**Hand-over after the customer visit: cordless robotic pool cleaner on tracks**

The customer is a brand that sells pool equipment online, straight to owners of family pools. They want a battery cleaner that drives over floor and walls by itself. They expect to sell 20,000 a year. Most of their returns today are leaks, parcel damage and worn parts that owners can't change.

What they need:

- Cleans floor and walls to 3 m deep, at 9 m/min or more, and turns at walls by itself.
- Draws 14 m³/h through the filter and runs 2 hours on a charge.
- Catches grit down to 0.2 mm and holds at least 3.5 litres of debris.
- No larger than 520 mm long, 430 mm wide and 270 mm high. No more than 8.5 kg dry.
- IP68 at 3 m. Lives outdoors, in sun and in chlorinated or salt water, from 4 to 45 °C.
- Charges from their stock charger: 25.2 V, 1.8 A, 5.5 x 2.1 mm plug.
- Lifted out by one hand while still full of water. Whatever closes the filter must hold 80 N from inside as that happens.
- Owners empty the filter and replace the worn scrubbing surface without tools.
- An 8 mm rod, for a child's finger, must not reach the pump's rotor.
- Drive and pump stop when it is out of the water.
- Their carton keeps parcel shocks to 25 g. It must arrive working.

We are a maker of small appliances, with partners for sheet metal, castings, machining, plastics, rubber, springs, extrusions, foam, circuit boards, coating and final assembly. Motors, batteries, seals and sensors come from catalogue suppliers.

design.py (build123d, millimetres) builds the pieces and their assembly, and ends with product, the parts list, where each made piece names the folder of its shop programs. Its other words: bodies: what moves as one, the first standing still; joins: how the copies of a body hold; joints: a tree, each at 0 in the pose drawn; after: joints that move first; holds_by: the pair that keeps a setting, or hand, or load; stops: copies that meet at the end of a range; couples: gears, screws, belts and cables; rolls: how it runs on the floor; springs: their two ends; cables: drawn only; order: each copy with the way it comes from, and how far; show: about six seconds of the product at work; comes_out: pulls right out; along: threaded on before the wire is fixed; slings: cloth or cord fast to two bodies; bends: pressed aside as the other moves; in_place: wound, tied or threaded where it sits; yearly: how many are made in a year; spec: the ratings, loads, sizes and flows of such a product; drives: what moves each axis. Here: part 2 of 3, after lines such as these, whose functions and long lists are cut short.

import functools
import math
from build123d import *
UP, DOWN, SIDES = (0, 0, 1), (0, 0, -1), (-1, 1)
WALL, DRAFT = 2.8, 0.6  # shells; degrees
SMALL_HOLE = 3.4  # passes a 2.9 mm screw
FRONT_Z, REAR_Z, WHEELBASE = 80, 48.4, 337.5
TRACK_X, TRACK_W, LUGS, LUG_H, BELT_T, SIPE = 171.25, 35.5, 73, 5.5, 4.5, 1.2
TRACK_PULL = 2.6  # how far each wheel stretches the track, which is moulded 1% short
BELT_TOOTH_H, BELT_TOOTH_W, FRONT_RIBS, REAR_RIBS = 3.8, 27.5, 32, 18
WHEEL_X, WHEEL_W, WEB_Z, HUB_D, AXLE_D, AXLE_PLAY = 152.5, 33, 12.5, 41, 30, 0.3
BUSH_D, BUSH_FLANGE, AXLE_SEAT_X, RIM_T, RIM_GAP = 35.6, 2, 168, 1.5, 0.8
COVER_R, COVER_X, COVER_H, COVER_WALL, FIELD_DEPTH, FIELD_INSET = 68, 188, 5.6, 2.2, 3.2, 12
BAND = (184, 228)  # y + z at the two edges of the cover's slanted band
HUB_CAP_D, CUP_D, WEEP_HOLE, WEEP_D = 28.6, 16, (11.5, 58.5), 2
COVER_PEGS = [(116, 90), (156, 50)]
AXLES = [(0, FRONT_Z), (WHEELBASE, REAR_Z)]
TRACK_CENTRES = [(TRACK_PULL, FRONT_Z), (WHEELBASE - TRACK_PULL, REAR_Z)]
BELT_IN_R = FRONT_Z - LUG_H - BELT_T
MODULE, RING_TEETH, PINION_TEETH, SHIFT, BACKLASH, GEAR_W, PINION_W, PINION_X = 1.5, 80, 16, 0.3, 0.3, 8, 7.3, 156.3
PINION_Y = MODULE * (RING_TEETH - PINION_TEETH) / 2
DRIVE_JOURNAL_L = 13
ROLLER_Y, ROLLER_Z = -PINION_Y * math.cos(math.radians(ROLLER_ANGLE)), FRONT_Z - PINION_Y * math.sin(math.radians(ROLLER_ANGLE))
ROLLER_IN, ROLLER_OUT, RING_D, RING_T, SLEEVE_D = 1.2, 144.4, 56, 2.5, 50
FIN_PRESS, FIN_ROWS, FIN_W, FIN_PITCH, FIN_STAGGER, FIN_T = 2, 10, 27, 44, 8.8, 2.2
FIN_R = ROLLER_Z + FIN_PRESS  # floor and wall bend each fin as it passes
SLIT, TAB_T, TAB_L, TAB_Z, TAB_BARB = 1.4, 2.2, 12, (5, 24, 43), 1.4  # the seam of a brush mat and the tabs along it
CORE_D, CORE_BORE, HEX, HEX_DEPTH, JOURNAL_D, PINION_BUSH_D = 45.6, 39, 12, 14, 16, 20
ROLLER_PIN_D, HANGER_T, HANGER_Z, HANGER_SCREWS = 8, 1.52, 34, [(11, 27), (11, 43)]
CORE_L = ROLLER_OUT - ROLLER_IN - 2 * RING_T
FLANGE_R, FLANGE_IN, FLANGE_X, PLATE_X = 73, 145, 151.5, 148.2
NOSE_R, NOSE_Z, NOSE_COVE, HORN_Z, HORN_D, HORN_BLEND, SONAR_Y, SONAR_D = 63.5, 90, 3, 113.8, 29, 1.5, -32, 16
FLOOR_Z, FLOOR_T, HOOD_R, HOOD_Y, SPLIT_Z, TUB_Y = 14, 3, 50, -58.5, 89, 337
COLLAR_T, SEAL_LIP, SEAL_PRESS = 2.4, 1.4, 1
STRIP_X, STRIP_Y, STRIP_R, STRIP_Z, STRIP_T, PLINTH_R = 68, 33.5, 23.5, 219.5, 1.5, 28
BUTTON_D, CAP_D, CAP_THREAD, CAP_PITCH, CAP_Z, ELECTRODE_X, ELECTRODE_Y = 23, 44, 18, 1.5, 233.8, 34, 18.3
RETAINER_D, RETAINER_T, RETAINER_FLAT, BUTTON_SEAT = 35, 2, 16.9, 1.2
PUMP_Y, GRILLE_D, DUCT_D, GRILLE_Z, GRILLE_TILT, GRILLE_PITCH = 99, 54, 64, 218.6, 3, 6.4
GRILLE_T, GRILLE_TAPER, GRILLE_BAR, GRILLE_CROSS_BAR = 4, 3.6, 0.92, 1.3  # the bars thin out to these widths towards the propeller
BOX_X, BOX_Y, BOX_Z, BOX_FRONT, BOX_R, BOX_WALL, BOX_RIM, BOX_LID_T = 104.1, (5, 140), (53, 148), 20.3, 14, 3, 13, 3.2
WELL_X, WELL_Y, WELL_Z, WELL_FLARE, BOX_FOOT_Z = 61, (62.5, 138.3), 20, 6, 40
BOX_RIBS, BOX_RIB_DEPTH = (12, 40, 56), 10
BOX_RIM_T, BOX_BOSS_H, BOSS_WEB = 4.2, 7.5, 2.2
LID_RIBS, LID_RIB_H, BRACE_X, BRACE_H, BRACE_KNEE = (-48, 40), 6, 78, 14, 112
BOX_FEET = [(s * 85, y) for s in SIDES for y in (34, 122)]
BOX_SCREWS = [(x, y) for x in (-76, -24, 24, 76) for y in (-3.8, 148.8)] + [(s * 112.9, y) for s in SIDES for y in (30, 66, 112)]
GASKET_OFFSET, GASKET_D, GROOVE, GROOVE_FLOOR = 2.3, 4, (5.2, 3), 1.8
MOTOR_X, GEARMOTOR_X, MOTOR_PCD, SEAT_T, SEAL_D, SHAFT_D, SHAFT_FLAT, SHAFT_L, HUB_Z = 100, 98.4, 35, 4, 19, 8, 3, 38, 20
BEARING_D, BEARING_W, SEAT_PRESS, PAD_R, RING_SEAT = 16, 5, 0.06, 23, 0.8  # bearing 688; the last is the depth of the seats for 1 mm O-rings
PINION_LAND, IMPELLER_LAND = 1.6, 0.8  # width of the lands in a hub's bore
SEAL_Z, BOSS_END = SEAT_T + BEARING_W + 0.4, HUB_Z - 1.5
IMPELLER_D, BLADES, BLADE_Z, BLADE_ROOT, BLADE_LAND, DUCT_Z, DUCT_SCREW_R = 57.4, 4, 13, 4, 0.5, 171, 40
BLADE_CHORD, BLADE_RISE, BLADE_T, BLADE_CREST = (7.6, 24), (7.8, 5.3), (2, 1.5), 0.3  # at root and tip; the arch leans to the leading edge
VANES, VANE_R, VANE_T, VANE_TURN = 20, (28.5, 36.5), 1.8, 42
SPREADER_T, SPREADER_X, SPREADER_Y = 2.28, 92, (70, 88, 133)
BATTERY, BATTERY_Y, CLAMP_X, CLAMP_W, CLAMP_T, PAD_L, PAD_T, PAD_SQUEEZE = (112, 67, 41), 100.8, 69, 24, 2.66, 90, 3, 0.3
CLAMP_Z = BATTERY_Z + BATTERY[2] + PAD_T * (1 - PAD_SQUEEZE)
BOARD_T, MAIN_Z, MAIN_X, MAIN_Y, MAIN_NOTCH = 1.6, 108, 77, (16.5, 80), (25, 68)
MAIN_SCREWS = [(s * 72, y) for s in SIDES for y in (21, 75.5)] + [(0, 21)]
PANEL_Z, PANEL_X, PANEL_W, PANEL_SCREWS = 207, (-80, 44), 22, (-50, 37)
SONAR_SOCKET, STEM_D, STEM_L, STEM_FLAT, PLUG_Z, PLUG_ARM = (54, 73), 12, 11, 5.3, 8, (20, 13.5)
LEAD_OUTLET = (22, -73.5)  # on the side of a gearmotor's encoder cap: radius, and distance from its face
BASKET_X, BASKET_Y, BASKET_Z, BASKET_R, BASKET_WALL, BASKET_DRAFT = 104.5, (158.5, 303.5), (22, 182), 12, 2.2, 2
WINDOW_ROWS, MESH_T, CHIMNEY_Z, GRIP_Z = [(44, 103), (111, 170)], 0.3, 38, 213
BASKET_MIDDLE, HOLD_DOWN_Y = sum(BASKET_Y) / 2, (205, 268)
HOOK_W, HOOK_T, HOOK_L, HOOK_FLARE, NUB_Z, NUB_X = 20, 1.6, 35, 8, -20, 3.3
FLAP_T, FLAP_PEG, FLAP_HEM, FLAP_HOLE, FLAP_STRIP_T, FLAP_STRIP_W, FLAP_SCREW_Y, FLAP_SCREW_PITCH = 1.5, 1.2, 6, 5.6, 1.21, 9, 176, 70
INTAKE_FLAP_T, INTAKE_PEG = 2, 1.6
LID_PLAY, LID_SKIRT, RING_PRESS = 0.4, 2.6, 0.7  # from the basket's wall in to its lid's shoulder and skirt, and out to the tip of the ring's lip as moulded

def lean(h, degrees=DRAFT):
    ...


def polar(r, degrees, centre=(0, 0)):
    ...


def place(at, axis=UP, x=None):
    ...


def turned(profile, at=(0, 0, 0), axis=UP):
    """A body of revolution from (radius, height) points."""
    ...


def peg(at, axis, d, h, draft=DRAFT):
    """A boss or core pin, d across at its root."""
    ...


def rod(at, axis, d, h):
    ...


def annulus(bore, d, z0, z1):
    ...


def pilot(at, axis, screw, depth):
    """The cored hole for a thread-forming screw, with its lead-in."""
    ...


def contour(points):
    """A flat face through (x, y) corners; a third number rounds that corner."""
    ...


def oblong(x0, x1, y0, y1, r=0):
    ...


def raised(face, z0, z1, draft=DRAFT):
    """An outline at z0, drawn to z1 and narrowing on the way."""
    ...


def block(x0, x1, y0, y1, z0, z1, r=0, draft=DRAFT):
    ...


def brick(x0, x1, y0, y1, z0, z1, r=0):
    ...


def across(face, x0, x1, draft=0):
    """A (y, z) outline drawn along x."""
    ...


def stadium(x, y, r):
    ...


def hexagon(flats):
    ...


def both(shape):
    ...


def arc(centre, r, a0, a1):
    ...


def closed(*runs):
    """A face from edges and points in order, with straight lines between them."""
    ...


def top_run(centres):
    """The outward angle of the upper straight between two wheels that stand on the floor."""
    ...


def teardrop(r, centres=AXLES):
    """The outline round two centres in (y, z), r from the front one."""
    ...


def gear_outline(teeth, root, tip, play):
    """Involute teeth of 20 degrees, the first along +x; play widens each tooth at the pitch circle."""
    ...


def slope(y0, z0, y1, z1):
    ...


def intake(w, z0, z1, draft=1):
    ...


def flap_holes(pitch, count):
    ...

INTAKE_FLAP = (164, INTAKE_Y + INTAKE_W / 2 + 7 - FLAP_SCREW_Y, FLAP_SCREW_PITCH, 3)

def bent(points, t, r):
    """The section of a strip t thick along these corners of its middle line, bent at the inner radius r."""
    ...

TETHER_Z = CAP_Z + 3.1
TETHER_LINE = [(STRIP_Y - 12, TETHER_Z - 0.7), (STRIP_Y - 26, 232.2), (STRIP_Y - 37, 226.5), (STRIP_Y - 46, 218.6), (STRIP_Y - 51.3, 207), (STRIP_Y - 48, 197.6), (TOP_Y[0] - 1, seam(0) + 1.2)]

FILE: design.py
def make_tether():
    """A cord in the plane x = 0, with an eye on the cap's peg and a bead behind the deck's wall."""
    end = TETHER_LINE[-1]
    with BuildPart() as tether:
        with BuildLine(Plane.YZ) as line:
            Spline(*TETHER_LINE, tangents=[(-1, -0.15), (1, 0)])
        with BuildSketch(Plane(line.line @ 0, z_dir=line.line % 0)):
            Circle(1.1)
        sweep()
        add(turned([(0, 0), (1.1, 0), (1.1, 4.2), (0, 4.2)], (0, *end), (0, 1, 0)))
        add(brick(-2.6, 2.6, end[0] + 4.1, end[0] + 6.4, end[1] - 1.1, end[1] + 1.1))
        add(raised(closed(arc((0, STRIP_Y), 4, -6, 186), arc((0, STRIP_Y - 14), 2.4, 186, 354)), TETHER_Z - 1.1, TETHER_Z + 1.1, 0))
        add(rod((0, STRIP_Y, TETHER_Z - 2), UP, 4.1, 4), mode=Mode.SUBTRACT)
    return tether.part


ELECTRODE = [(0, -15), (1.25, -15), (1.25, 0), (2.3, 0), (2.3, 0.6), (1.6, 1.3), (0, 1.3)]


def make_electrode():
    with BuildPart() as pin:
        with BuildSketch(Plane.XZ):
            Polygon(*ELECTRODE, align=None)
        revolve(axis=Axis.Z)
    return pin.part


def make_panel_board():
    with BuildPart() as board:
        extrude(oblong(*PANEL_X, -PANEL_W / 2, PANEL_W / 2), BOARD_T, dir=UP)
        with Locations(*[(x, 0) for x in PANEL_SCREWS]):
            Cylinder(1.6, 10, mode=Mode.SUBTRACT)
    return board.part


MAIN_OUTLINE = [(-MAIN_X, MAIN_Y[0]), (MAIN_X, MAIN_Y[0]), (MAIN_X, MAIN_Y[1]), (MAIN_NOTCH[0] + 6, MAIN_Y[1]), (MAIN_NOTCH[0] - 6, MAIN_NOTCH[1]),
                (6 - MAIN_NOTCH[0], MAIN_NOTCH[1]), (-MAIN_NOTCH[0] - 6, MAIN_Y[1]), (-MAIN_X, MAIN_Y[1])]


def make_main_board():
    with BuildPart() as board:
        extrude(contour(MAIN_OUTLINE), BOARD_T, dir=UP)
        with Locations(*MAIN_SCREWS):
            Cylinder(1.6, 10, mode=Mode.SUBTRACT)
    return board.part


# ---------------------------------------------------------------- running gear; z runs outward along each axle

TRACK_R, TRACK_RUN = BELT_IN_R + BELT_T / 2, WHEELBASE - 2 * TRACK_PULL  # the middle line round the front centre; each straight
TRACK_WRAP = (TRACK_R - FRONT_Z + REAR_Z) * math.radians(top_run(TRACK_CENTRES) + 90)  # round the rear centre
TRACK_LOOP = 2 * TRACK_RUN + TRACK_WRAP + TRACK_R * math.radians(270 - top_run(TRACK_CENTRES))


def track_point(k):
    """(y, z) on the belt's middle line and the outward angle at lug k, counted from the foremost one, downward."""
    s, rear, top = (k * TRACK_LOOP / LUGS - TRACK_R * math.pi / 2) % TRACK_LOOP, TRACK_R - FRONT_Z + REAR_Z, top_run(TRACK_CENTRES)
    if s <= TRACK_RUN:
        return (TRACK_PULL + s, FRONT_Z - TRACK_R), -90
    if s <= TRACK_RUN + TRACK_WRAP:
        a = math.degrees((s - TRACK_RUN) / rear) - 90
        return polar(rear, a, TRACK_CENTRES[1]), a
    if s <= 2 * TRACK_RUN + TRACK_WRAP:
        return polar(s - TRACK_RUN - TRACK_WRAP, top + 90, polar(rear, top, TRACK_CENTRES[1])), top
    a = top + math.degrees((s - 2 * TRACK_RUN - TRACK_WRAP) / TRACK_R)
    return polar(TRACK_R, a, TRACK_CENTRES[0]), a


def make_track():
    """Drawn as moulded, 1% short, so that its ends lie inside the wheels. Stretched on, it has the wheels' pitch and 10 N in each run,
    and stays taut to a pull of 20 N; under water it slips on the floor at about 7 N."""
    def bar(h0, w0, l0, h1, w1, l1):
        return Solid.make_loft([Wire.make_polygon([(h, a * w / 2, b * l / 2) for a, b in ((-1, -1), (1, -1), (1, 1), (-1, 1))]) for h, w, l in ((h0, w0, l0), (h1, w1, l1))], True)

    crown = BELT_T / 2 + LUG_H
    lug = bar(BELT_T / 2 - 0.5, 6.6, TRACK_W - 0.2, crown, 3.4, TRACK_W - 4.4) - bar(crown - SIPE, SIPE - 0.2, TRACK_W, crown, SIPE + 0.2, TRACK_W)
    tooth = bar(0.2 - BELT_T / 2, 8, BELT_TOOTH_W, -BELT_T / 2 - BELT_TOOTH_H, 6, BELT_TOOTH_W - 1)
    with BuildPart() as track:
        add(across(teardrop(BELT_IN_R + BELT_T, TRACK_CENTRES), -TRACK_W / 2, TRACK_W / 2))
        add(across(teardrop(BELT_IN_R, TRACK_CENTRES), -TRACK_W, TRACK_W), mode=Mode.SUBTRACT)
        with Locations(*[Plane.YZ.location * Location(*track_point(k)) for k in range(LUGS)]):
            add(lug)
            add(tooth)
    return track.part


def bush_seat(z, tight=0.0):
    """Radius of the taper between wheel and bush."""
    return BUSH_D / 2 + tight / 2 - lean(z - BUSH_FLANGE)


def wheel_blank(r, ribs):
    """Hub, web, drum and outer flange, with the ribs that drive the track."""
    drum, web, hub, top = r - BELT_TOOTH_H - 0.2, WEB_Z + WALL, HUB_D / 2, WHEEL_W + RIM_T
    with BuildPart() as wheel:
        with BuildSketch(Plane.XZ):
            Polygon((bush_seat(BUSH_FLANGE) + 0.5, BUSH_FLANGE), (hub - 0.15, BUSH_FLANGE), (hub, WEB_Z), (drum - 3.5, WEB_Z), (drum - 3.2, 2.5), (drum - lean(WHEEL_W), 2.5),
                    (drum, WHEEL_W), (r - RIM_GAP, WHEEL_W), (r - RIM_GAP, top), (drum - 2.8, top), (drum - 3.1, web), (hub, web), (hub - 0.3, WHEEL_W),
                    (bush_seat(WHEEL_W), WHEEL_W), (bush_seat(BUSH_FLANGE + 0.5), BUSH_FLANGE + 0.5), align=None)
        revolve(axis=Axis.Z)
        with PolarLocations(0, ribs, 180 / ribs):
            add(raised(contour([(drum - 1, -2.2), (r, -1.7), (r, 1.7), (drum - 1, 2.2)]), WHEEL_W, 3, 0.55))
        with PolarLocations(0, 2):
            add(block(BUSH_D / 2 - 2, hub + 1, -2.1, 2.1, BUSH_FLANGE, BUSH_FLANGE + 3, 0, 2), mode=Mode.SUBTRACT)
    return wheel.part


def spoke_rib(r):
    return block(HUB_D / 2 - 1.2, r - BELT_TOOTH_H - 2, -1, 1, WEB_Z + WALL, WHEEL_W - 8)


def make_drive_wheel():
    pitch = MODULE * RING_TEETH / 2
    root = pitch + (1.25 + SHIFT) * MODULE
    with BuildPart() as wheel:
        add(wheel_blank(BELT_IN_R, FRONT_RIBS))
        add(turned([(pitch - 3, WEB_Z - GEAR_W), (root + 1.5, WEB_Z - GEAR_W), (root + 1.5, WEB_Z), (pitch - 3, WEB_Z)]))
        add(raised(gear_outline(RING_TEETH, pitch - (1 - SHIFT) * MODULE, root, BACKLASH / 2), WEB_Z - GEAR_W, WEB_Z, 0) - rod((0, 0, 0), UP, HUB_D + 10, 20), mode=Mode.SUBTRACT)
        with PolarLocations(0, 4, 45):
            add(raised(contour([(23, 0, 7), (*polar(57, -25), 5), (57, 0, 40), (*polar(57, 25), 5)]), WEB_Z - 1, WEB_Z + 4, 0), mode=Mode.SUBTRACT)
        for a in (-11, 11):
            with PolarLocations(0, 4, a):
                add(spoke_rib(BELT_IN_R))
    return wheel.part


def make_idler_wheel():
    r = BELT_IN_R - FRONT_Z + REAR_Z
    with BuildPart() as wheel:
        add(wheel_blank(r, REAR_RIBS))
        with PolarLocations(0, 6):
            add(spoke_rib(r))
        with PolarLocations(HUB_D / 2 + 5.3, 6, 30):
            add(rod((0, 0, WEB_Z - 1), UP, 6, 5), mode=Mode.SUBTRACT)
    return wheel.part


def make_wheel_bush():
    bore, tight = (AXLE_D + AXLE_PLAY) / 2, 0.06
    with BuildPart() as bush:
        with BuildSketch(Plane.XZ):
            Polygon((bore + 0.5, 0), (HUB_D / 2, 0), (HUB_D / 2, BUSH_FLANGE), (bush_seat(BUSH_FLANGE, tight), BUSH_FLANGE), (bush_seat(WHEEL_W - 0.5, tight), WHEEL_W - 0.5),
                    (bush_seat(WHEEL_W) - 0.5, WHEEL_W), (bore - lean(WHEEL_W), WHEEL_W), (bore, 0.5), align=None)
        revolve(axis=Axis.Z)
        with PolarLocations(0, 2):
            add(block(BUSH_D / 2 - 1, HUB_D / 2 - 0.5, -2, 2, BUSH_FLANGE, BUSH_FLANGE + 2.7, 0, 2))
    return bush.part


def make_hub_retainer():
    """A flanged cup in the hollow axle."""
    flange = WHEEL_X + WHEEL_W + 0.45 - AXLE_SEAT_X
    with BuildPart() as retainer:
        with BuildSketch(Plane.XZ):
            Polygon((2.4, 0), (11.5, 0), (12, 0.5), (12.2, flange), (HUB_D / 2, flange), (HUB_D / 2, flange + 1.8), (10.35, flange + 1.8), (10.15, 2), (2.4, 2), align=None)
        revolve(axis=Axis.Z)
    return retainer.part


def cover_field(rear, grow):
    """The outline of a sunk field in (y, z), at the level of the cover's face."""
    line, way = BAND[rear] - grow * math.sqrt(2) * (2 * rear - 1), 1000 * (2 * rear - 1)
    field = (teardrop(COVER_R - FIELD_INSET + grow) & contour([(line + 500, -500), (line - 500, 500), (line - 500 + way, 500), (line + 500 + way, -500)])).face()
    for k, r in enumerate((30, 9) if rear else (9, 48)):
        ends = [v for v in field.vertices() if abs(v.X + v.Y - line) < 1e-4]
        field = field.fillet_2d(r + grow, [min(ends, key=lambda v: v.Y * (1 - 2 * k))])
    return field


def cover_body(w):
    """The left side cover, w under its face."""
    face = COVER_X + COVER_H - w
    with BuildPart() as body:
        add(across(teardrop(COVER_R - w), COVER_X - w, face, 2))
        fillet(body.edges().group_by(Axis.X)[-1], 4.6 - w)
        for rear in (0, 1):
            add(across(cover_field(rear, 0.3 * w), face, face - FIELD_DEPTH, 60), mode=Mode.SUBTRACT)
        if not w:
            fillet([e for e in body.edges() if e.bounding_box().size.X < 1e-4 and e.center().X > face - FIELD_DEPTH - 0.01
                    and teardrop(COVER_R - FIELD_INSET + 1).is_inside((e.position_at(0.5).Y, e.position_at(0.5).Z, 0))], 4)
    return body.part


def cover_cup(y, z, w):
    """The cup for an axle screw, w outside its bore."""
    deep = COVER_X + 1.2 - AXLE_SEAT_X - 4 + w
    return peg((COVER_X + 1.2, y, z), (-1, 0, 0), CUP_D + 2.05 * w, deep)


def make_left_cover():
    field = COVER_X + COVER_H - FIELD_DEPTH
    with BuildPart() as cover:
        add(cover_body(0))
        add(cover_body(COVER_WALL), mode=Mode.SUBTRACT)
        for y, z in AXLES:
            add(cover_cup(y, z, 2))
            add(cover_cup(y, z, 0), mode=Mode.SUBTRACT)
            add(turned([(0, -1.2), (CUP_D / 2, -1.2), (CUP_D / 2 + 0.4, -0.8), (HUB_CAP_D / 2 + 0.2, -0.8), (HUB_CAP_D / 2 + 0.3, 1), (0, 1)],
                       (field, y, z), (1, 0, 0)), mode=Mode.SUBTRACT)
            add(rod((AXLE_SEAT_X, y, z), (1, 0, 0), 4.8, 6), mode=Mode.SUBTRACT)
        add(rod((field + 1, *WEEP_HOLE), (-1, 0, 0), WEEP_D, COVER_WALL + 2), mode=Mode.SUBTRACT)
        for y, z in COVER_PEGS:
            add(turned([(2.3, 0), (4.15, 0), (3.95, 19.4), (3.45, 20), (2.5, 20)], (COVER_X + COVER_H - 1.2, y, z), (-1, 0, 0)))
    return cover.part


def make_right_cover():
    with BuildPart() as cover:
        add(make_left_cover())
        mirror(about=Plane.YZ, mode=Mode.REPLACE)
    return cover.part


def make_hub_cap():
    """The blue disc over an axle screw: a soft plug, held by two barbs; z = 0 is its back."""
    r = CUP_D / 2 - 0.1
    barbs = [p for z in (-7.6, -4.6) for p in ((r, z), (r + 0.4, z + 1.6), (r, z + 2))]
    with BuildPart() as cap:
        with BuildSketch(Plane.XZ):
            Polygon((0, 0), (r - 1.6, 0), (r - 1.5, -8), (r - 0.2, -8), *barbs, (r, 0), (HUB_CAP_D / 2, 0), (HUB_CAP_D / 2, 0.9), (HUB_CAP_D / 2 - 0.4, 1.3), (0, 1.3), align=None)
        revolve(axis=Axis.Z)
    return cap.part


def pinion_teeth(z):
    pitch = MODULE * PINION_TEETH / 2
    return raised(gear_outline(PINION_TEETH, pitch - (1.25 - SHIFT) * MODULE, pitch + (1 + SHIFT) * MODULE, -BACKLASH / 2), z, z + PINION_W, 0)


def shaft_socket(land_w):
    """The bore of a hub, with its lead-in and the hole for the end screw. The wall is drafted; four parallel lands, two of them on the flat's edges, grip a motor's shaft from end to end."""
    deep, r = SHAFT_L - HUB_Z, SHAFT_D / 2
    flat = block(SHAFT_FLAT + 0.1, SHAFT_D, -SHAFT_D, SHAFT_D, deep, 0)
    land = block(-1, 1.5, -land_w / 2, land_w / 2, deep, 0) & brick(0, 2, -2, 2, 0, deep)
    lands = [spot * land for s in SIDES for spot in (Pos(SHAFT_FLAT, s * 2), Rot(0, 0, s * 130) * Pos(r, 0))]
    return peg((0, 0, 0), UP, SHAFT_D + 0.2 + 2 * lean(deep), deep) - [flat, *lands] + turned([(0, -1), (SHAFT_D / 2 + 1.6, -1), (SHAFT_FLAT - 0.2, 1.8), (2.2, 1.8), (2.2, deep + 3), (0, deep + 3)])


def make_drive_pinion():
    """Its journal runs in a bush in the chassis, which holds the teeth in mesh."""
    gear, seat = PINION_X - MOTOR_X - HUB_Z, SHAFT_L - HUB_Z + 2.5
    journal = gear - DRIVE_JOURNAL_L
    with BuildPart() as pinion:
        add(turned([(0, 0), (6.8, 0), (7.1, journal - 1.5), (JOURNAL_D / 2 - lean(DRIVE_JOURNAL_L, 0.7), journal), (JOURNAL_D / 2, gear), (0, gear)]))
        add(pinion_teeth(gear))
        add(shaft_socket(PINION_LAND), mode=Mode.SUBTRACT)
        add(turned([(0, seat), (4.5, seat), (5.1, journal), (5.3, gear + 2.6), (7.6, gear + 2.6), (7.8, gear + PINION_W), (0, gear + PINION_W)]), mode=Mode.SUBTRACT)
    return pinion.part


def make_brush_pinion():
    """z = 0 is the end of the hexagon."""
    gear = PINION_X - ROLLER_OUT + HEX_DEPTH
    with BuildPart() as pinion:
        add(raised(hexagon(HEX - 0.1), HEX_DEPTH + 0.3, 0, 0.55))
        chamfer(pinion.edges().group_by(Axis.Z)[0], 0.5)
        add(turned([(0, HEX_DEPTH + 0.3), (JOURNAL_D / 2 - 0.6, HEX_DEPTH + 0.3), (JOURNAL_D / 2 - lean(11), HEX_DEPTH + 0.8), (JOURNAL_D / 2, gear), (0, gear)]))
        add(pinion_teeth(gear))
        add(turned([(0, -1), (2, -1), (2, 2.5), (3.8, 2.5), (4, HEX_DEPTH + 2.5), (5.1, HEX_DEPTH + 2.5), (5.3, gear + 2.6), (7.6, gear + 2.6), (7.8, gear + PINION_W), (0, gear + PINION_W)]),
            mode=Mode.SUBTRACT)
    return pinion.part


def make_pinion_bush():
    """z = 0 is the back of its flange."""
    bore, r, long = JOURNAL_D / 2 + 0.15, PINION_BUSH_D / 2 + 0.045, FLANGE_X + 2.5 - FLANGE_IN
    with BuildPart() as bush:
        with BuildSketch(Plane.XZ):
            Polygon((bore - lean(long + 1), -long), (r - 0.5, -long), (r - lean(long, 0.55), 0.5 - long), (r, 0), (r + 2, 0), (r + 2, 1.8), (bore + 0.5, 1.8), (bore, 1.3), align=None)
        revolve(axis=Axis.Z)
    return bush.part


# ---------------------------------------------------------------- roller

def make_roller_core():
    """A tube with a web in its middle, z = 0, two key notches at each end, two slots for the brush's tabs, and six ribs that bite into the brush."""
    half, slim = CORE_L / 2, lean(CORE_L / 2, 0.55)
    slot = SLIT / 2 + TAB_T + slim
    with BuildPart() as core:
        with BuildSketch(Plane.XZ):
            Polygon((10, -1), (CORE_BORE / 2, -1), (CORE_BORE / 2 + slim, -half), (CORE_D / 2 - slim, -half), (CORE_D / 2, 0), (CORE_D / 2 - slim, half), (CORE_BORE / 2 + slim, half),
                    (CORE_BORE / 2, 1), (10, 1), align=None)
        revolve(axis=Axis.Z)
        for way in SIDES:
            add(block(-30, 30, -3.1, 3.1, way * half, way * (half - 3), 0, 2), mode=Mode.SUBTRACT)
            add(block(-slot, slot, CORE_BORE / 2 - 3, CORE_D, way * half, way * (TAB_Z[0] - 2), 0, 0.55), mode=Mode.SUBTRACT)
            with PolarLocations(0, 6):
                add(block(CORE_D / 2 - 2, CORE_D / 2 + 0.5, -1.3, 1.3, 0, way * (half - 5), 0, 0.55))
    return core.part


def make_roller_ring():
    """The blue end plug of a core; z = 0 is its outer face."""
    spigot = CORE_BORE / 2 + lean(CORE_L / 2, 0.55) - 0.04
    with BuildPart() as plug:
        with BuildSketch(Plane.XZ):
            add(contour([(0, 0), (RING_D / 2, 0, 0.8), (RING_D / 2, RING_T, 0.8), (spigot, RING_T), (spigot - lean(10, 0.55), 12.5), (spigot - 0.6, 13), (spigot - 2, 13), (spigot - 2.2, RING_T), (0, RING_T)]))
        revolve(axis=Axis.Z)
        # hexagon socket, screw boss, keys and flooding holes
        add(raised(hexagon(HEX + 4.8), RING_T, HEX_DEPTH + 2))
        add(peg((0, 0, HEX_DEPTH + 2), UP, 7.6, 10))
        add(raised(hexagon(HEX + 0.05), 0, HEX_DEPTH, 0.55), mode=Mode.SUBTRACT)
        add(turned([(0, -0.1), (HEX / 2 + 0.7, -0.1), (HEX / 2 - 0.3, 0.9), (0, 0.9)]), mode=Mode.SUBTRACT)
        add(pilot((0, 0, HEX_DEPTH), UP, 3.5, 12.5), mode=Mode.SUBTRACT)
        add(annulus(7, 11.2, HEX_DEPTH, HEX_DEPTH + 0.5), mode=Mode.SUBTRACT)  # clears the pinion's gate mark
        with PolarLocations(0, 2):
            add(block(spigot - 1, spigot + 1.7, -3, 3, RING_T, RING_T + 2.7, 0, 2))
        with PolarLocations(13.5, 6, 30):
            Cylinder(2.5, 3 * RING_T, mode=Mode.SUBTRACT)
    return plug.part


def brush(lead):
    """A mat, moulded curled, that wraps round its core; z = 0 is its middle. Each row of fins is set along the axis from the row before, starting at row lead,
    so the two halves sweep in a V. The barbed tabs along its seam hook into the core's slots, and pull out by hand with the roller in place."""
    half, edge, hook = CORE_L / 2 - 0.1, SLIT / 2 + TAB_T, CORE_BORE / 2 - 0.5
    blade = contour([(SLEEVE_D / 2 - 1, -FIN_T / 2), (FIN_R, 0.2 - FIN_T / 2), (FIN_R, FIN_T / 2 - 0.2), (SLEEVE_D / 2 - 1, FIN_T / 2)])
    tab = contour([(SLIT / 2, CORE_D / 2), (SLIT / 2, hook - 3), (edge - 0.7, hook - 3), (edge + TAB_BARB, hook - 0.6), (edge + TAB_BARB, hook), (edge, hook), (edge, CORE_D / 2)])
    fins = []
    for row in range(FIN_ROWS):
        for k in range(-1, 4):
            start = -half + (FIN_PITCH / 2 - 2 + (row - lead) * FIN_STAGGER) % FIN_PITCH + k * FIN_PITCH
            z0, z1 = max(start, 0.8 - half), min(start + FIN_W, half - 0.8)
            if z1 - z0 > 5:
                fins.append(Rot(0, 0, 360 * row / FIN_ROWS) * raised(blade, z0, z1, 0))
    with BuildPart() as mat:
        Cylinder(SLEEVE_D / 2, 2 * half)
        Cylinder(CORE_D / 2 - 0.6, 2 * half, mode=Mode.SUBTRACT)
        add(fins)
        # seam, the notch by which it is pulled open, and tabs
        add([brick(-SLIT / 2, SLIT / 2, 0, SLEEVE_D, -half, half), brick(-edge, edge, 0, SLEEVE_D, -TAB_Z[0], TAB_Z[0])], mode=Mode.SUBTRACT)
        add([shape for way in SIDES for z in TAB_Z for shape in both(raised(tab, way * z, way * (z + TAB_L), 0))])
    return mat.part


def make_left_brush():
    return brush(2)


def make_right_brush():
    with BuildPart() as mat:
        add(brush(4))
        mirror(about=Plane.XZ, mode=Mode.REPLACE)
    return mat.part


def make_centre_bush():
    """z = 0 lies on the floor of the hexagon socket."""
    long, bore = HEX_DEPTH - 1.4, ROLLER_PIN_D / 2 + 0.1
    with BuildPart() as bush:
        add(raised(hexagon(HEX + 0.08), long, 0, 0.55))
        chamfer(bush.edges().group_by(Axis.Z)[0], 0.5)
        add(turned([(0, 0), (bore - lean(long, 0.5), 0), (bore, long - 0.4), (bore + 0.4, long), (0, long)]), mode=Mode.SUBTRACT)
    return bush.part


PIN_L, PIN_R, PIN_SEAT_R, COLLAR_R, COLLAR_END = 14, (ROLLER_PIN_D - 0.25) / 2, (ROLLER_PIN_D - 0.14) / 2, 5.25, HANGER_T / 2 + 1.5
ROLLER_PIN = [(0, -PIN_L), (PIN_R - 0.5, -PIN_L), (PIN_R, 0.5 - PIN_L), (PIN_R, -HANGER_T / 2 - 0.3), (PIN_SEAT_R, -HANGER_T / 2), (PIN_SEAT_R, HANGER_T / 2),
              (COLLAR_R, HANGER_T / 2), (COLLAR_R, COLLAR_END), (PIN_R, COLLAR_END), (PIN_R, PIN_L - 0.5), (PIN_R - 0.5, PIN_L), (0, PIN_L)]


def make_roller_pin():
    """z = 0 is the middle of the hanger."""
    with BuildPart() as pin:
        with BuildSketch(Plane.XZ):
            Polygon(*ROLLER_PIN, align=None)
        revolve(axis=Axis.Z)
    return pin.part


HANGER_Y, HANGER_R, HANGER_FOOT, HANGER_HOLE = (19, 49), 1.6, 18, 4.2  # the foot's ends, bend radius, reach and holes
HANGER_KNEE = HANGER_Z - HANGER_T - HANGER_R
HANGER_WEB = [(HANGER_Y[1], HANGER_KNEE), (HANGER_Y[0], HANGER_KNEE), (HANGER_Y[0], HANGER_KNEE - 2, 1), (HANGER_Y[0] - 8, HANGER_KNEE - 2, 6),
              (ROLLER_Y + 4, ROLLER_Z + 12, 10), (ROLLER_Y - 11, ROLLER_Z + 8, 9), (ROLLER_Y - 9, ROLLER_Z - 10, 10), (4, FLOOR_Z + 1, 10), (HANGER_Y[1], FLOOR_Z + 1, 3)]


def make_roller_hanger():
    """A blade between the two middle rings, with a foot under the chassis."""
    with BuildPart() as hanger:
        add(across(contour(HANGER_WEB), -HANGER_T / 2, HANGER_T / 2))
        section = bent([(0, HANGER_KNEE - 1), (0, HANGER_Z - HANGER_T / 2), (HANGER_FOOT, HANGER_Z - HANGER_T / 2)], HANGER_T, HANGER_R)
        extrude(Plane.XZ.offset(-HANGER_Y[0]) * section, HANGER_Y[1] - HANGER_Y[0], dir=(0, 1, 0))
        fillet(hanger.edges().filter_by(Axis.Z).group_by(Axis.X)[-1], 2)
        add(rod((-2, ROLLER_Y, ROLLER_Z), (1, 0, 0), ROLLER_PIN_D, 4), mode=Mode.SUBTRACT)
        with Locations(*[(x, y, HANGER_Z) for x, y in HANGER_SCREWS]):
            Cylinder(HANGER_HOLE / 2, 6, mode=Mode.SUBTRACT)
    return hanger.part


# ---------------------------------------------------------------- motor box

def box_plan(offset):
    """The outline of the box's mouth, offset outward."""
    return oblong(-BOX_X - offset, BOX_X + offset, BOX_Y[0] - offset, BOX_Y[1] + offset, BOX_R + offset)


def box_body(w):
    """The box and its battery well, whose mouth flares at the front and the sides, w inside their skin."""
    low, high = BOX_Z[0] + w, BOX_Z[1] + w
    slim, front = lean(BOX_Z[1] - low), slope(BOX_Z[0], BOX_FRONT, BOX_Z[1], BOX_Y[0])
    floor = oblong(w + slim - BOX_X, BOX_X - w - slim, front(low) + w, BOX_Y[1] - w - slim, BOX_R - w)
    mouth = oblong(w - BOX_X - lean(w), BOX_X - w + lean(w), front(high) + w, BOX_Y[1] - w + lean(w), BOX_R - w)
    room = Solid.make_loft([(Pos(0, 0, low) * floor).outer_wire(), (Pos(0, 0, high) * mouth).outer_wire()], True)
    knee = low - WELL_FLARE - w / 6
    well = [Pos(0, 0, z) * oblong(inset - flare - WELL_X, WELL_X - inset + flare, WELL_Y[0] + inset - flare, WELL_Y[1] - inset, 6 - w)
            for z in (WELL_Z + w, knee, low + 0.5) for inset, flare in [(w + lean(low + 1 - z), max(z - knee, 0))]]
    return room + Solid.make_loft([face.outer_wire() for face in well], True)


def box_ribs():
    """Ribs down the rear wall, from the rim to the foot of the well. Under 3 m of water the wall bows 0.7, and the box takes 12 MPa."""
    top, low, rear = BOX_Z[1] - 4, WELL_Z + 3, BOX_Y[1]
    side = contour([(rear - 4, top), (rear + BOX_RIB_DEPTH, top), (rear + BOX_RIB_DEPTH - 1.5, low + 24), (rear - 3, low), (rear - 4, low)])
    return [rib for x in BOX_RIBS for rib in both(across(side, x - 2, x + 2) & block(x - 1.8, x + 1.8, rear - 9, rear + 2 * BOX_RIB_DEPTH, top, low, 0, 0.52))]


def boss_web(x, y):
    """Ties the boss of a lid screw to the wall, so that the rim stays square under the screw's pull."""
    inward = 90 * (1 + math.copysign(1, x)) if abs(x) > BOX_X else math.copysign(90, -y)
    return Pos(x, y, BOX_Z[1] - BOX_RIM_T) * Rot(0, 0, inward) * block(0, BOX_RIM, -BOSS_WEB / 2, BOSS_WEB / 2, 0, -BOX_BOSS_H)


def motor_bolts():
    return [polar(MOTOR_PCD / 2, a) for a in range(45, 360, 90)]


def motor_seat():
    """Pad and boss for a motor, its bearing and its seal; z = 0 is the motor's face."""
    return turned([(0, 1.5), (PAD_R, 1.5), (PAD_R, SEAT_T), (SEAL_D / 2 + 2.7, SEAT_T), (SEAL_D / 2 + 2.5, BOSS_END), (0, BOSS_END)])


def sealed_hole(at, d, depth):
    """A hole for a thread d, with the seat for an O-ring under the head, which lands on the face round it."""
    return turned([(0, -depth), (d / 2 + 0.15, -depth), (d / 2 + 0.15, -RING_SEAT), (d / 2 + 1.2, -RING_SEAT), (d / 2 + 1.2, 0.1), (0, 0.1)], at)


def socket_hole(at, depth):
    """The sealed hole for a socket's stem, with the flat that keeps it from turning."""
    return sealed_hole(at, STEM_D, depth) - Pos(at) * brick(STEM_FLAT + 0.15, STEM_D, -STEM_D, STEM_D, -depth, -RING_SEAT)


SEATS = [(BEARING_D - SEAT_PRESS, SEAT_T), (SEAL_D - SEAT_PRESS, SEAL_Z)]  # bore and shoulder, of the bearing and of the seal


def motor_holes():
    inner, outer = (d / 2 for d, _ in SEATS)
    bore = turned([(0, -1), (7.1, -1), (7.1, SEAT_T), (inner, SEAT_T), (inner, SEAL_Z - 0.4), (inner + 0.3, SEAL_Z), (outer, SEAL_Z), (outer, BOSS_END - 0.8),
                   (outer + 0.5, BOSS_END + 0.1), (0, BOSS_END + 0.1)])
    return [bore] + [sealed_hole((x, y, SEAT_T), 4, SEAT_T + 1) for x, y in motor_bolts()]

def gearmotor_place(s):
    return place((s * MOTOR_X, PINION_Y, FRONT_Z), (s, 0, 0))


PUMP = place((0, PUMP_Y, BOX_Z[1]))


def board_post(x, y, w):
    """A post cored from below, w outside its core."""
    return turned([(0, BOX_Z[0] - 1), (3.1 + w, BOX_Z[0] - 1), (2.6 + w, MAIN_Z - 13 + w), (0, MAIN_Z - 13 + w)], (x, y, 0))


def gasket_band(width, z0, z1):
    return raised(box_plan(GASKET_OFFSET + width / 2), z0, z1, 0) - raised(box_plan(GASKET_OFFSET - width / 2), z0, z1, 0)


def battery_ribs():
    """Ribs that hold the battery in the middle of its well, with room for the 0.4 that the water's pressure closes it by."""
    x, y, floor = BATTERY[0] / 2 + 0.15, BATTERY[1] / 2 + 0.3, WELL_Z + BOX_WALL
    return ([block(s * x, s * (WELL_X - 1.5), BATTERY_Y + k * 20 - 1, BATTERY_Y + k * 20 + 1, floor, floor + 22) for s in SIDES for k in SIDES]
            + [block(k * 35 - 1, k * 35 + 1, *sorted((BATTERY_Y + s * y, BATTERY_Y + s * (y + 2.8))), floor, floor + 22) for s in SIDES for k in SIDES])


def make_motor_box():
    floor, top = BOX_Z[0] + BOX_WALL, BOX_Z[1]
    with BuildPart() as box:
        add([box_body(0), raised(box_plan(BOX_RIM), top, top - BOX_RIM_T, 1), *box_ribs(), *[boss_web(x, y) for x, y in BOX_SCREWS]])
        add(raised(box_plan(GASKET_OFFSET + GROOVE[0] / 2 + 1), top - GROOVE[1], top - GROOVE[1] - GROOVE_FLOOR, 1))
        add([box_body(BOX_WALL), gasket_band(GROOVE[0], top - GROOVE[1], top)], mode=Mode.SUBTRACT)
        add([gearmotor_place(s) * motor_seat() for s in SIDES])
        add([*battery_ribs(),
             *[peg((s * CLAMP_X, BATTERY_Y, floor), UP, 6.8, CLAMP_Z - floor) for s in SIDES],
             *[peg((x, y, top - BOX_RIM_T), DOWN, 7.4, BOX_BOSS_H) for x, y in BOX_SCREWS],
             *[peg((x, y, BOX_Z[0]), DOWN, 7.8, BOX_Z[0] - BOX_FOOT_Z) for x, y in BOX_FEET],
             *[board_post(x, y, 2.4) & box_body(BOX_WALL / 2) for x, y in MAIN_SCREWS],
             *[peg((x, y, MAIN_Z - 11), UP, 6.8, 11) for x, y in MAIN_SCREWS]])
        add([*[gearmotor_place(s) * hole for s in SIDES for hole in motor_holes()],
             *[pilot((s * CLAMP_X, BATTERY_Y, CLAMP_Z), DOWN, 2.9, 9) for s in SIDES],
             *[pilot((x, y, top), DOWN, 3.5, 12) for x, y in BOX_SCREWS],
             *[pilot((x, y, BOX_FOOT_Z), UP, 3.5, 12.5) for x, y in BOX_FEET],
             *[board_post(x, y, 0) for x, y in MAIN_SCREWS],
             *[pilot((x, y, MAIN_Z), DOWN, 2.9, 10) for x, y in MAIN_SCREWS]], mode=Mode.SUBTRACT)
    return box.part


def make_motor_flange():
    """A wedge that stands a gearmotor square to its axis on the box's drafted wall; its tab, +x, points up."""
    thick = BOX_X - BOX_WALL - lean(BOX_Z[1] - FRONT_Z) - GEARMOTOR_X
    with BuildPart() as flange:
        with BuildSketch():
            Circle(21)
            add(oblong(0, 27, -5, 5, 2))
            Circle(7.1, mode=Mode.SUBTRACT)
            with Locations(*motor_bolts()):
                Circle(2.2, mode=Mode.SUBTRACT)
        extrude(amount=2 * thick)
        split(bisect_by=Plane((0, 0, thick), z_dir=(-lean(1), 0, 1)), keep=Keep.BOTTOM)
    return flange.part


def make_box_gasket():
    """A round cord, drawn as moulded; groove and lid squeeze it by a quarter."""
    with BuildPart() as gasket:
        with BuildSketch(Plane.YZ):
            with Locations((BOX_Y[0] - GASKET_OFFSET, 0)):
                Circle(GASKET_D / 2)
        sweep(path=box_plan(GASKET_OFFSET).outer_wire())
    return gasket.part


def control_tower(w):
    """The tower that carries the control strip, w inside its skin."""
    return raised(stadium(STRIP_X, STRIP_Y, STRIP_R - w + lean(STRIP_Z - BOX_Z[1] + w, 0.7)), BOX_Z[1] - w + (0 if w else 1), STRIP_Z - w, 0.7)


DUCT_SCREWS = [polar(DUCT_SCREW_R, a, (0, PUMP_Y)) for a in range(45, 360, 90)]
NECK_Z, SOCKET_COLLAR = CAP_Z - 4.1, 7


def inlet_vane():
    """It swirls the water against the propeller's turn, so that the jet leaves straight."""
    r = (VANE_R[1] - VANE_R[0]) / math.sin(math.radians(VANE_TURN))
    path = arc((VANE_R[1], -r), r, 90, 90 + VANE_TURN)
    with BuildPart() as vane:
        for z in (BOX_LID_T, DUCT_Z - BOX_Z[1] - 0.4):
            with BuildSketch(Plane.XY.offset(z)):
                SlotArc(path, VANE_T - 2 * lean(z - BOX_LID_T))
        loft(ruled=True)
    return vane.part


def lid_brace():
    """A deep rib from the left end of the tower to the rear rim; it keeps the lid's side on the gasket when the box is under pressure."""
    top, rear = BOX_Z[1] + BOX_LID_T, BOX_Y[1] + 3
    side = contour([(STRIP_Y, top), (rear, top), (rear, top + LID_RIB_H / 2), (BRACE_KNEE, top + BRACE_H), (STRIP_Y, top + BRACE_H)])
    return across(side, BRACE_X - 2, BRACE_X + 2) & block(BRACE_X - 1.2, BRACE_X + 1.2, STRIP_Y, rear, top, top + BRACE_H, 0, 1)


def make_box_lid():
    under, top, ceiling, vane = BOX_Z[1], BOX_Z[1] + BOX_LID_T, STRIP_Z - WALL, inlet_vane()
    with BuildPart() as lid:
        add(raised(box_plan(BOX_RIM), under, top, 1))
        add(raised(box_plan(BOX_RIM - 0.3), top, top + 3, 1) - raised(box_plan(BOX_RIM - 1.9), top + 3, top, 1) - [rod((x, y, top), UP, 9, 4) for x, y in BOX_SCREWS])
        add(raised(box_plan(-BOX_WALL - 0.5), under, under - 2.5, 2) - raised(box_plan(-BOX_WALL - 2.3), under - 2.5, under, 2))
        add(control_tower(0))
        add(both(lid_brace()))
        for x in LID_RIBS:
            add(block(x - 1, x + 1, STRIP_Y + STRIP_R - 1.5, BOX_Y[1] + 3, top, top + LID_RIB_H, 0, 1))
        add(control_tower(WALL), mode=Mode.SUBTRACT)
        add(PUMP * motor_seat())
        add([PUMP * hole for hole in motor_holes()], mode=Mode.SUBTRACT)
        for x, y in DUCT_SCREWS:
            add(peg((x, y, top), UP, 7.9, DUCT_Z - top))
            add(pilot((x, y, DUCT_Z), DOWN, 3.5, DUCT_Z - top), mode=Mode.SUBTRACT)
        # vanes under the duct, with gaps under 8 that keep fingers from the propeller
        add([PUMP * Rot(0, 0, 45 + 360 * k / VANES) * vane for k in range(VANES)])
        with Locations(*[(x, y, under) for x, y in BOX_SCREWS]):
            Cylinder(2.2, 10, mode=Mode.SUBTRACT)
        add([socket_hole((*SONAR_SOCKET, top), BOX_LID_T + 1), socket_hole((STRIP_X, STRIP_Y, STRIP_Z), WALL + 1)], mode=Mode.SUBTRACT)
        # seats of the button and its retainer, bosses for panel board and electrodes
        button, seat, flange, ring = (-STRIP_X, STRIP_Y, STRIP_Z), -RETAINER_T - BUTTON_SEAT, BUTTON_D / 2 + 3.6, RETAINER_D / 2 + 0.1
        add(turned([(0, seat - 2.3), (ring - 0.6, seat - 2.3), (ring + 2, -WALL), (0, -WALL)], button))
        add(turned([(0, seat - 3), (5, seat - 3), (5, seat), (flange, seat), (flange, -RETAINER_T), (ring, -RETAINER_T), (ring, 1), (0, 1)], button), mode=Mode.SUBTRACT)
        for x in PANEL_SCREWS:
            add(peg((x, STRIP_Y, ceiling), DOWN, 6.6, ceiling - PANEL_Z))
            add(pilot((x, STRIP_Y, PANEL_Z), UP, 2.9, 9.3), mode=Mode.SUBTRACT)
        for s in SIDES:
            add(peg((s * ELECTRODE_X, ELECTRODE_Y, ceiling), DOWN, 6, 4))
            add(rod((s * ELECTRODE_X, ELECTRODE_Y, ceiling - 5), UP, 2.65, 10), mode=Mode.SUBTRACT)
    return lid.part


SPREADER = [(s * x, y - PUMP_Y, r) for s in SIDES for x, y, r in [(SPREADER_X, SPREADER_Y[2], 4), (SPREADER_X, SPREADER_Y[1], 4), (34, SPREADER_Y[1], 4), (22, SPREADER_Y[0], 6)][::-s]]
SPREADER_HOLES = [(0, 0, 14.4)] + [(x, y, 4.5) for x, y in motor_bolts()]


def make_heat_spreader():
    """Clamped over the pump motor's face and bonded to the lid, it passes the motor's 12 W to the water over the lid: the motor runs 30 K over the pool."""
    with BuildPart() as plate:
        with BuildSketch():
            add(contour(SPREADER))
            for x, y, d in SPREADER_HOLES:
                with Locations((x, y)):
                    Circle(d / 2, mode=Mode.SUBTRACT)
        extrude(amount=SPREADER_T)
    return plate.part


def make_battery_clamp():
    with BuildPart() as bar:
        extrude(oblong(-CLAMP_X - 6, CLAMP_X + 6, -CLAMP_W / 2, CLAMP_W / 2, 3), CLAMP_T, dir=UP)
        with GridLocations(2 * CLAMP_X, 0, 2, 1):
            Cylinder(SMALL_HOLE / 2, 10, mode=Mode.SUBTRACT)
    return bar.part


def make_battery_pad():
    with BuildPart() as pad:
        extrude(oblong(-PAD_L / 2, PAD_L / 2, -CLAMP_W / 2, CLAMP_W / 2, 3), PAD_T, dir=UP)
    return pad.part


def blade_size(sizes, y):
    return slope(BLADE_ROOT, sizes[0], IMPELLER_D / 2, sizes[1])(y)


def blade_edges(y):
    """The upper and the lower edge of a blade along +y; the lower one leads."""
    middle, half = Vector(0, y, BLADE_Z), Vector(blade_size(BLADE_CHORD, y), 0, blade_size(BLADE_RISE, y)) / 2
    return middle + half, middle - half


def blade_section(y):
    """Flat on top and arched underneath, with a narrow land at each edge."""
    (tail, nose), land = blade_edges(y), Vector(0, 0, BLADE_LAND / 2)
    chord = tail - nose
    arch = Vector(0, 0, 2 * (blade_size(BLADE_T, y) * chord.length / chord.X - BLADE_LAND))
    back = Edge.make_bezier(nose - land, nose - land + chord * BLADE_CREST - arch, tail - land)
    return Wire([back, *Wire.make_polygon([tail - land, tail + land, nose + land, nose - land], False).edges()])


def make_impeller():
    """A propeller that lifts 14 m3/h for 0.115 N m at 3000 rpm. It turns anticlockwise from above, so that drag tightens its screw; z = 0 is the hub's lower end."""
    top = SHAFT_L - HUB_Z + 2.5
    blade = Solid.make_loft([blade_section(y) for y in (BLADE_ROOT, IMPELLER_D / 2 + 1)], True)
    with BuildPart() as impeller:
        with PolarLocations(0, BLADES):
            add(blade)
        Cylinder(IMPELLER_D / 2, 60, mode=Mode.INTERSECT)
        add(turned([(0, 0), (6.95, 0), (7.2, BLADE_Z), (7.03, top - 1), (6, top), (0, top)]))
        add(shaft_socket(IMPELLER_LAND), mode=Mode.SUBTRACT)
    return impeller.part


GRILLE = Pos(0, 0, GRILLE_Z) * Rot(GRILLE_TILT, 0, 0)
GRILLE_CROSS = [[(-29, 5.5), (0, -21), (29, 5.5)], [(-19.2, 7), (-6.4, -3), (6.4, -3), (19.2, 7)], [(-19.2, 22), (-6.4, 12), (0, 17), (6.4, 12), (19.2, 22)]]


def make_flow_guide():
    """The duct round the propeller, topped by the outlet grille; it stands on the pump's axis."""
    r = DUCT_D / 2
    with BuildPart() as holes:
        with BuildSketch(Plane(GRILLE).offset(-GRILLE_T), mode=Mode.PRIVATE) as lattice:
            Circle(GRILLE_D / 2 + lean(GRILLE_T, GRILLE_TAPER))
            with GridLocations(GRILLE_PITCH, 0, 7, 1):
                Rectangle(GRILLE_BAR, DUCT_D, mode=Mode.SUBTRACT)
            for line in GRILLE_CROSS:
                Polygon(*[(x, y - GRILLE_CROSS_BAR / 2) for x, y in line], *[(x, y + GRILLE_CROSS_BAR / 2) for x, y in line[::-1]], align=None, mode=Mode.SUBTRACT)
        extrude([face for face in lattice.sketch.faces() if face.area > 4], GRILLE_T + 0.5, taper=GRILLE_TAPER)
    with BuildPart() as guide:
        add(turned([(0, DUCT_Z), (r + 3.5, DUCT_Z), (r + 3.5, DUCT_Z + 3), (r + 0.55, DUCT_Z + 5), (r - 0.05, GRILLE_Z + 4), (0, GRILLE_Z + 4)]))
        split(bisect_by=Plane(GRILLE), keep=Keep.BOTTOM)
        fillet(guide.faces().sort_by(Axis.Z)[-1].edges(), 0.8)
        with PolarLocations(0, 4, 45):
            add(brick(r - 1, DUCT_SCREW_R + 4.5, -4.5, 4.5, DUCT_Z, DUCT_Z + 2.9, 4))
        with PolarLocations(DUCT_SCREW_R, 4, 45):
            add(rod((0, 0, DUCT_Z), UP, 4, 4), mode=Mode.SUBTRACT)
        add(duct_room(0), mode=Mode.SUBTRACT)
        add(holes.part, mode=Mode.SUBTRACT)
    return guide.part


def duct_room(w):
    bore = IMPELLER_D / 2 + 0.8 + w
    room = turned([(0, DUCT_Z - 1), (bore + 3.6, DUCT_Z - 1), (bore + 1, DUCT_Z + 1.6), (bore + 0.05, DUCT_Z + 4), (bore - 0.5, GRILLE_Z + 4), (0, GRILLE_Z + 4)])
    return room.split(Plane(GRILLE).offset(w - GRILLE_T), Keep.BOTTOM)


# ---------------------------------------------------------------- filter basket

def basket_body(w):
    return block(w - BASKET_X, BASKET_X - w, BASKET_Y[0] + w, BASKET_Y[1] - w, BASKET_Z[1], BASKET_Z[0] + w, BASKET_R - w, BASKET_DRAFT)


BASKET_WALLS = [(a, *((BASKET_X, (BASKET_Y[1] - BASKET_Y[0]) / 2)[::1 if a % 180 == 0 else -1])) for a in (0, 90, 180, 270)]  # facing, distance out, half length


def basket_wall(facing, out, inset):
    """The place of a wall's face, inset from outside: x along it, y up from the rim, z inward."""
    return Pos(0, BASKET_MIDDLE, BASKET_Z[1]) * Rot(0, 0, facing) * Pos(out - inset, 0, 0) * Rot(0, BASKET_DRAFT, 0) * place((0, 0, 0), (-1, 0, 0), (0, -1, 0))


def chimney(w, z0, z1, draft=1):
    return intake(COLLAR_T + 0.6 + w, z0, z1, draft)


def make_basket():
    floor = BASKET_Z[0] + BASKET_WALL
    with BuildPart() as basket:
        add(basket_body(0))
        add(basket_body(BASKET_WALL), mode=Mode.SUBTRACT)
        for facing, out, half in BASKET_WALLS:
            count = 3 if half < out else 4
            pitch = 2 * (half - BASKET_R - 1) / count
            tops = [NUB_Z - 4 if k == (count - 1) / 2 else 0 for k in range(count)]  # the middle window of a short wall ends under the nubs
            windows = [block(pitch * (k - count / 2) + 3, pitch * (k + 1 - count / 2) - 3, z0 - BASKET_Z[1], min(z1 - BASKET_Z[1], tops[k]), -0.5, 3, 3, 3)
                       for k in range(count) for z0, z1 in WINDOW_ROWS]
            add([basket_wall(facing, out, 0) * w for w in windows], mode=Mode.SUBTRACT)
        nub = contour([(BASKET_X - 1.5, NUB_Z), (BASKET_X + NUB_X, NUB_Z), (BASKET_X + NUB_X, NUB_Z + 1), (BASKET_X - 1.5, NUB_Z + 9.5)])
        for s in SIDES:
            add(both(Pos(0, BASKET_MIDDLE + s * 3.5, BASKET_Z[1]) * Plane.XZ.location * raised(nub, -1.1, 1.1, 0)))
        add(chimney(BASKET_WALL, floor, CHIMNEY_Z))
        add([chimney(0.1, BASKET_Z[0] - 1, CHIMNEY_Z + 1), chimney(1.3, BASKET_Z[0], BASKET_Z[0] + 2, 35)], mode=Mode.SUBTRACT)
        for x, _ in flap_holes(*INTAKE_FLAP[2:]):
            add(peg((x, FLAP_SCREW_Y, floor), UP, 6.4, CHIMNEY_Z - floor))
            add(peg((x, FLAP_SCREW_Y, CHIMNEY_Z), UP, FLAP_HOLE - 0.2, INTAKE_PEG))
            add(pilot((x, FLAP_SCREW_Y, CHIMNEY_Z + INTAKE_PEG), DOWN, 2.9, 14), mode=Mode.SUBTRACT)
    return basket.part


def mesh_edges(half):
    """The sides, lower and upper edge and corner radius of a wall's mesh, from the rim down."""
    return BASKET_R - half + 0.5, half - BASKET_R - 0.5, WINDOW_ROWS[0][0] - BASKET_Z[1] - 4, WINDOW_ROWS[1][1] - BASKET_Z[1] + 4, 2


LID_MESH = (BASKET_X - 8, (BASKET_Y[1] - BASKET_Y[0]) / 2 - 8)


def mesh(face):
    """Polypropylene cloth of 180 micron, which passes the water, welded all round to its frame; drawn as a plain sheet"""
    with BuildPart() as cloth:
        extrude(face, MESH_T, dir=UP)
    return cloth.part


def make_long_mesh():
    return mesh(oblong(*mesh_edges(BASKET_WALLS[1][2])))


def make_short_mesh():
    return mesh(oblong(*mesh_edges(BASKET_WALLS[0][2])))


def make_lid_mesh():
    return mesh(oblong(-LID_MESH[0], LID_MESH[0], -LID_MESH[1], LID_MESH[1], 3))


HOOK_X, GRIP_X, GRIP_W, GRIP_H = BASKET_X + 0.4, 90, 16, 10


def basket_hook():
    """A strap of the basket's lid. Its eye drops 2.8 deep over the basket's nubs, and 5 N outward on the flared tab frees it."""
    knee, x = NUB_Z - 5, HOOK_X + 0.25
    side = contour([(HOOK_X, 0), (HOOK_X + HOOK_T + 0.1, 0), (x + HOOK_T, knee + 0.6), (x + HOOK_FLARE + 1.25, 1 - HOOK_L), (x + HOOK_FLARE, -HOOK_L), (x, knee)])
    strap = Plane.XZ.location * raised(side, -HOOK_W / 2, HOOK_W / 2, 0)
    return strap - brick(HOOK_X - 1, HOOK_X + 3, -6, 6, NUB_Z - 0.3, NUB_Z + 10)


def rim_plan(inset):
    """An outline in the basket's mouth, inset from its wall."""
    x, y = BASKET_X - BASKET_WALL - inset, (BASKET_Y[1] - BASKET_Y[0]) / 2 - BASKET_WALL - inset
    return oblong(-x, x, -y, y, BASKET_R - BASKET_WALL - inset)


def lid_skirt():
    """A shoulder that centres the lid in the basket, and below it the ring's seat, with a bead that keeps the ring on."""
    bead = LID_SKIRT - 0.5
    return (raised(rim_plan(LID_PLAY), 0, -1, 3) + raised(rim_plan(LID_SKIRT), 0, -6, 1) + raised(rim_plan(bead), -5, -6, 20) + raised(rim_plan(bead), -5, -4.6, 45)
            - raised(rim_plan(LID_SKIRT + 1.6), -6, 0, 1))


def make_basket_ring(reach=-0.1):
    """It snaps over the bead of the lid's skirt, and is drawn as fitted, its lip bent upward by the basket's drafted wall.
    Its mould is cut to the free form, make_basket_ring(RING_PRESS)."""
    low, tip, edge = -4.5, LID_SKIRT + reach, BASKET_WALL + LID_SKIRT - (BASKET_Y[1] - BASKET_Y[0]) / 2
    free, run = LID_SKIRT + RING_PRESS - 0.8, tip - 0.8
    rise, steep = math.sqrt(free ** 2 + 1 - run ** 2), free / run  # the lip keeps its length and thickness as it bends
    section = [(-0.2, low), (0.8, low), (tip, low + rise), (tip, low + rise + 0.5 * steep), (0.8, low + 0.8 * steep), (0.8, -1.1), (-0.2, -1.1)]
    with BuildPart() as seal:
        with BuildSketch(Plane.YZ):
            Polygon(*[(edge - w, z) for w, z in section], align=None)
        sweep(path=Pos(0, 0, low) * rim_plan(LID_SKIRT).outer_wire())
    return seal.part


def make_basket_lid():
    """z = 0 lies on the basket's rim. The handle is a trough that ends 15 short of the two straps."""
    x, y, t, grip = BASKET_X, (BASKET_Y[1] - BASKET_Y[0]) / 2, BASKET_WALL, GRIP_Z - BASKET_Z[1]
    with BuildPart() as lid:
        add(brick(-x - 2.1, x + 2.1, -y - 1, y + 1, 0, t, BASKET_R + 1))
        add(lid_skirt())
        pitch = (LID_MESH[0] - 2) / 2
        for k in range(-2, 2):
            for s in SIDES:
                add(brick(k * pitch + 3, (k + 1) * pitch - 3, s * (GRIP_W / 2 + 6), s * (LID_MESH[1] - 5), -1, t + 1, 3), mode=Mode.SUBTRACT)
        add(block(-GRIP_X, GRIP_X, -GRIP_W / 2, GRIP_W / 2, t, grip, 0, 3))
        add(block(4.5 - GRIP_X, GRIP_X - 4.5, 3.7 - GRIP_W / 2, GRIP_W / 2 - 3.7, grip, grip - GRIP_H + t, 0, 1), mode=Mode.SUBTRACT)
        add(grip_room(), mode=Mode.SUBTRACT)
        add(both(basket_hook()))
    return lid.part


def grip_room():
    """The opening under the basket's handle."""
    low, top = BASKET_WALL + 1.2, GRIP_Z - BASKET_Z[1] - GRIP_H
    face = contour([(3.2 - GRIP_X, low, 2), (GRIP_X - 3.2, low, 2), (GRIP_X - 4.2, top, 2), (4.2 - GRIP_X, top, 2)])
    return Plane.XZ.location * raised(face, GRIP_W / 2 + 1, -GRIP_W / 2 - 1, 1)


# ---------------------------------------------------------------- bought parts

def tapping_screw(d, length):
    r = d / 2
    with BuildPart() as screw:
        add(turned([(0, -length), (0.2 * r, -length), (r, 0.8 * d - length), (r, 0), (1.9 * r, 0), (1.9 * r, 0.45 * d), (1.25 * r, 0.83 * d), (0, 0.83 * d)]))
        with PolarLocations(0, 2, 0, 180):
            add(brick(-r, r, -0.12 * d, 0.12 * d, 0.35 * d, d), mode=Mode.SUBTRACT)
    return screw.part


def machine_screw(length, collar=False):
    """M4 with a nylon locking patch: ISO 7045, or DIN 967 with its collar of 10."""
    under_head = [(5, 0), (5, 0.9), (4, 0.9)] if collar else [(4, 0)]
    with BuildPart() as screw:
        add(turned([(0, -length), (1.55, -length), (2, 0.5 - length), (2, 0), *under_head, (4, 1.35), (2.45, 3.1), (0, 3.1)]))
        with PolarLocations(0, 2, 0, 180):
            add(brick(-2, 2, -0.5, 0.5, 1.2, 4), mode=Mode.SUBTRACT)
    return screw.part


def o_ring(bore):
    """1 mm cord, in the middle of its seat under z = 0."""
    return Pos(0, 0, -RING_SEAT / 2) * Solid.make_torus(bore / 2 + 0.5, 0.5)


def nut(d, flats, high):
    return raised(hexagon(flats), 0, high, 0) - rod((0, 0, 0), UP, d, high)


def motor(profile):
    """A motor's case from its (radius, z) outline behind the face at z = 0: pilot, four M4 holes, and the bore of its shaft."""
    with BuildPart() as case:
        add(turned([(SHAFT_D / 2 + 0.05, 3.8), (7, 3.8), (7, 0), *profile, (0, profile[-1][1]), (0, -18), (SHAFT_D / 2 + 0.05, -18)]))
        for x, y in motor_bolts():
            add(rod((x, y, 0), DOWN, 4, 8), mode=Mode.SUBTRACT)
    return case.part


def make_gearmotor():
    """Its lead leaves by a grommet on the side, toward +x."""
    return motor([(21, 0), (21, -39), (19, -39), (19, -69), (18, -69), (18, -78)]) + rod((0, 0, LEAD_OUTLET[1]), (1, 0, 0), 6, LEAD_OUTLET[0])


def make_pump_motor():
    return motor([(26, 0), (26, -8), (25.5, -8), (25.5, -62), (26, -62), (26, -68), (9, -68), (9, -72)])


def make_motor_shaft():
    """Its end is chamfered to 6.5 for the seal, as DIN 3760 asks, and its flat runs out in a ramp."""
    r = SHAFT_D / 2
    with BuildPart() as shaft:
        add(turned([(0, -17.9), (r, -17.9), (r, SHAFT_L - 1.6), (r - 0.75, SHAFT_L), (0, SHAFT_L)]))
        add(Plane.XZ.location * raised(contour([(SHAFT_FLAT, SHAFT_L), (SHAFT_FLAT, HUB_Z + 0.5), (r + 1, HUB_Z - 3.5), (r + 1, SHAFT_L)]), -r, r, 0), mode=Mode.SUBTRACT)
        add(rod((0, 0, SHAFT_L), DOWN, 4, 11), mode=Mode.SUBTRACT)
    return shaft.part


def make_lip_seal():
    """Its two lips stand as they spring, 0.4 into the shaft; its hollow and garter spring aren't drawn"""
    r, lip, waist = SEAL_D / 2 + 0.1, SHAFT_D / 2 - 0.4, SHAFT_D / 2 + 0.4
    return turned([(lip, 0), (r, 0), (r, 7), (lip, 7), (lip, 4.5), (waist, 4), (waist, 3), (lip, 2.5)])


def make_battery():
    """Twelve 18650 cells in two layers, shrink-wrapped, with their protection board on top."""
    return Plane.XZ.location * raised(oblong(-BATTERY[0] / 2, BATTERY[0] / 2, 0, BATTERY[2], 9.4), -BATTERY[1] / 2, BATTERY[1] / 2, 0)


def make_sonar():
    return turned([(0, 0), (SONAR_D / 2 - 0.6, 0), (SONAR_D / 2, 0.6), (SONAR_D / 2, 12), (10, 12), (10, 16), (3, 16), (3, 19), (0, 19)])
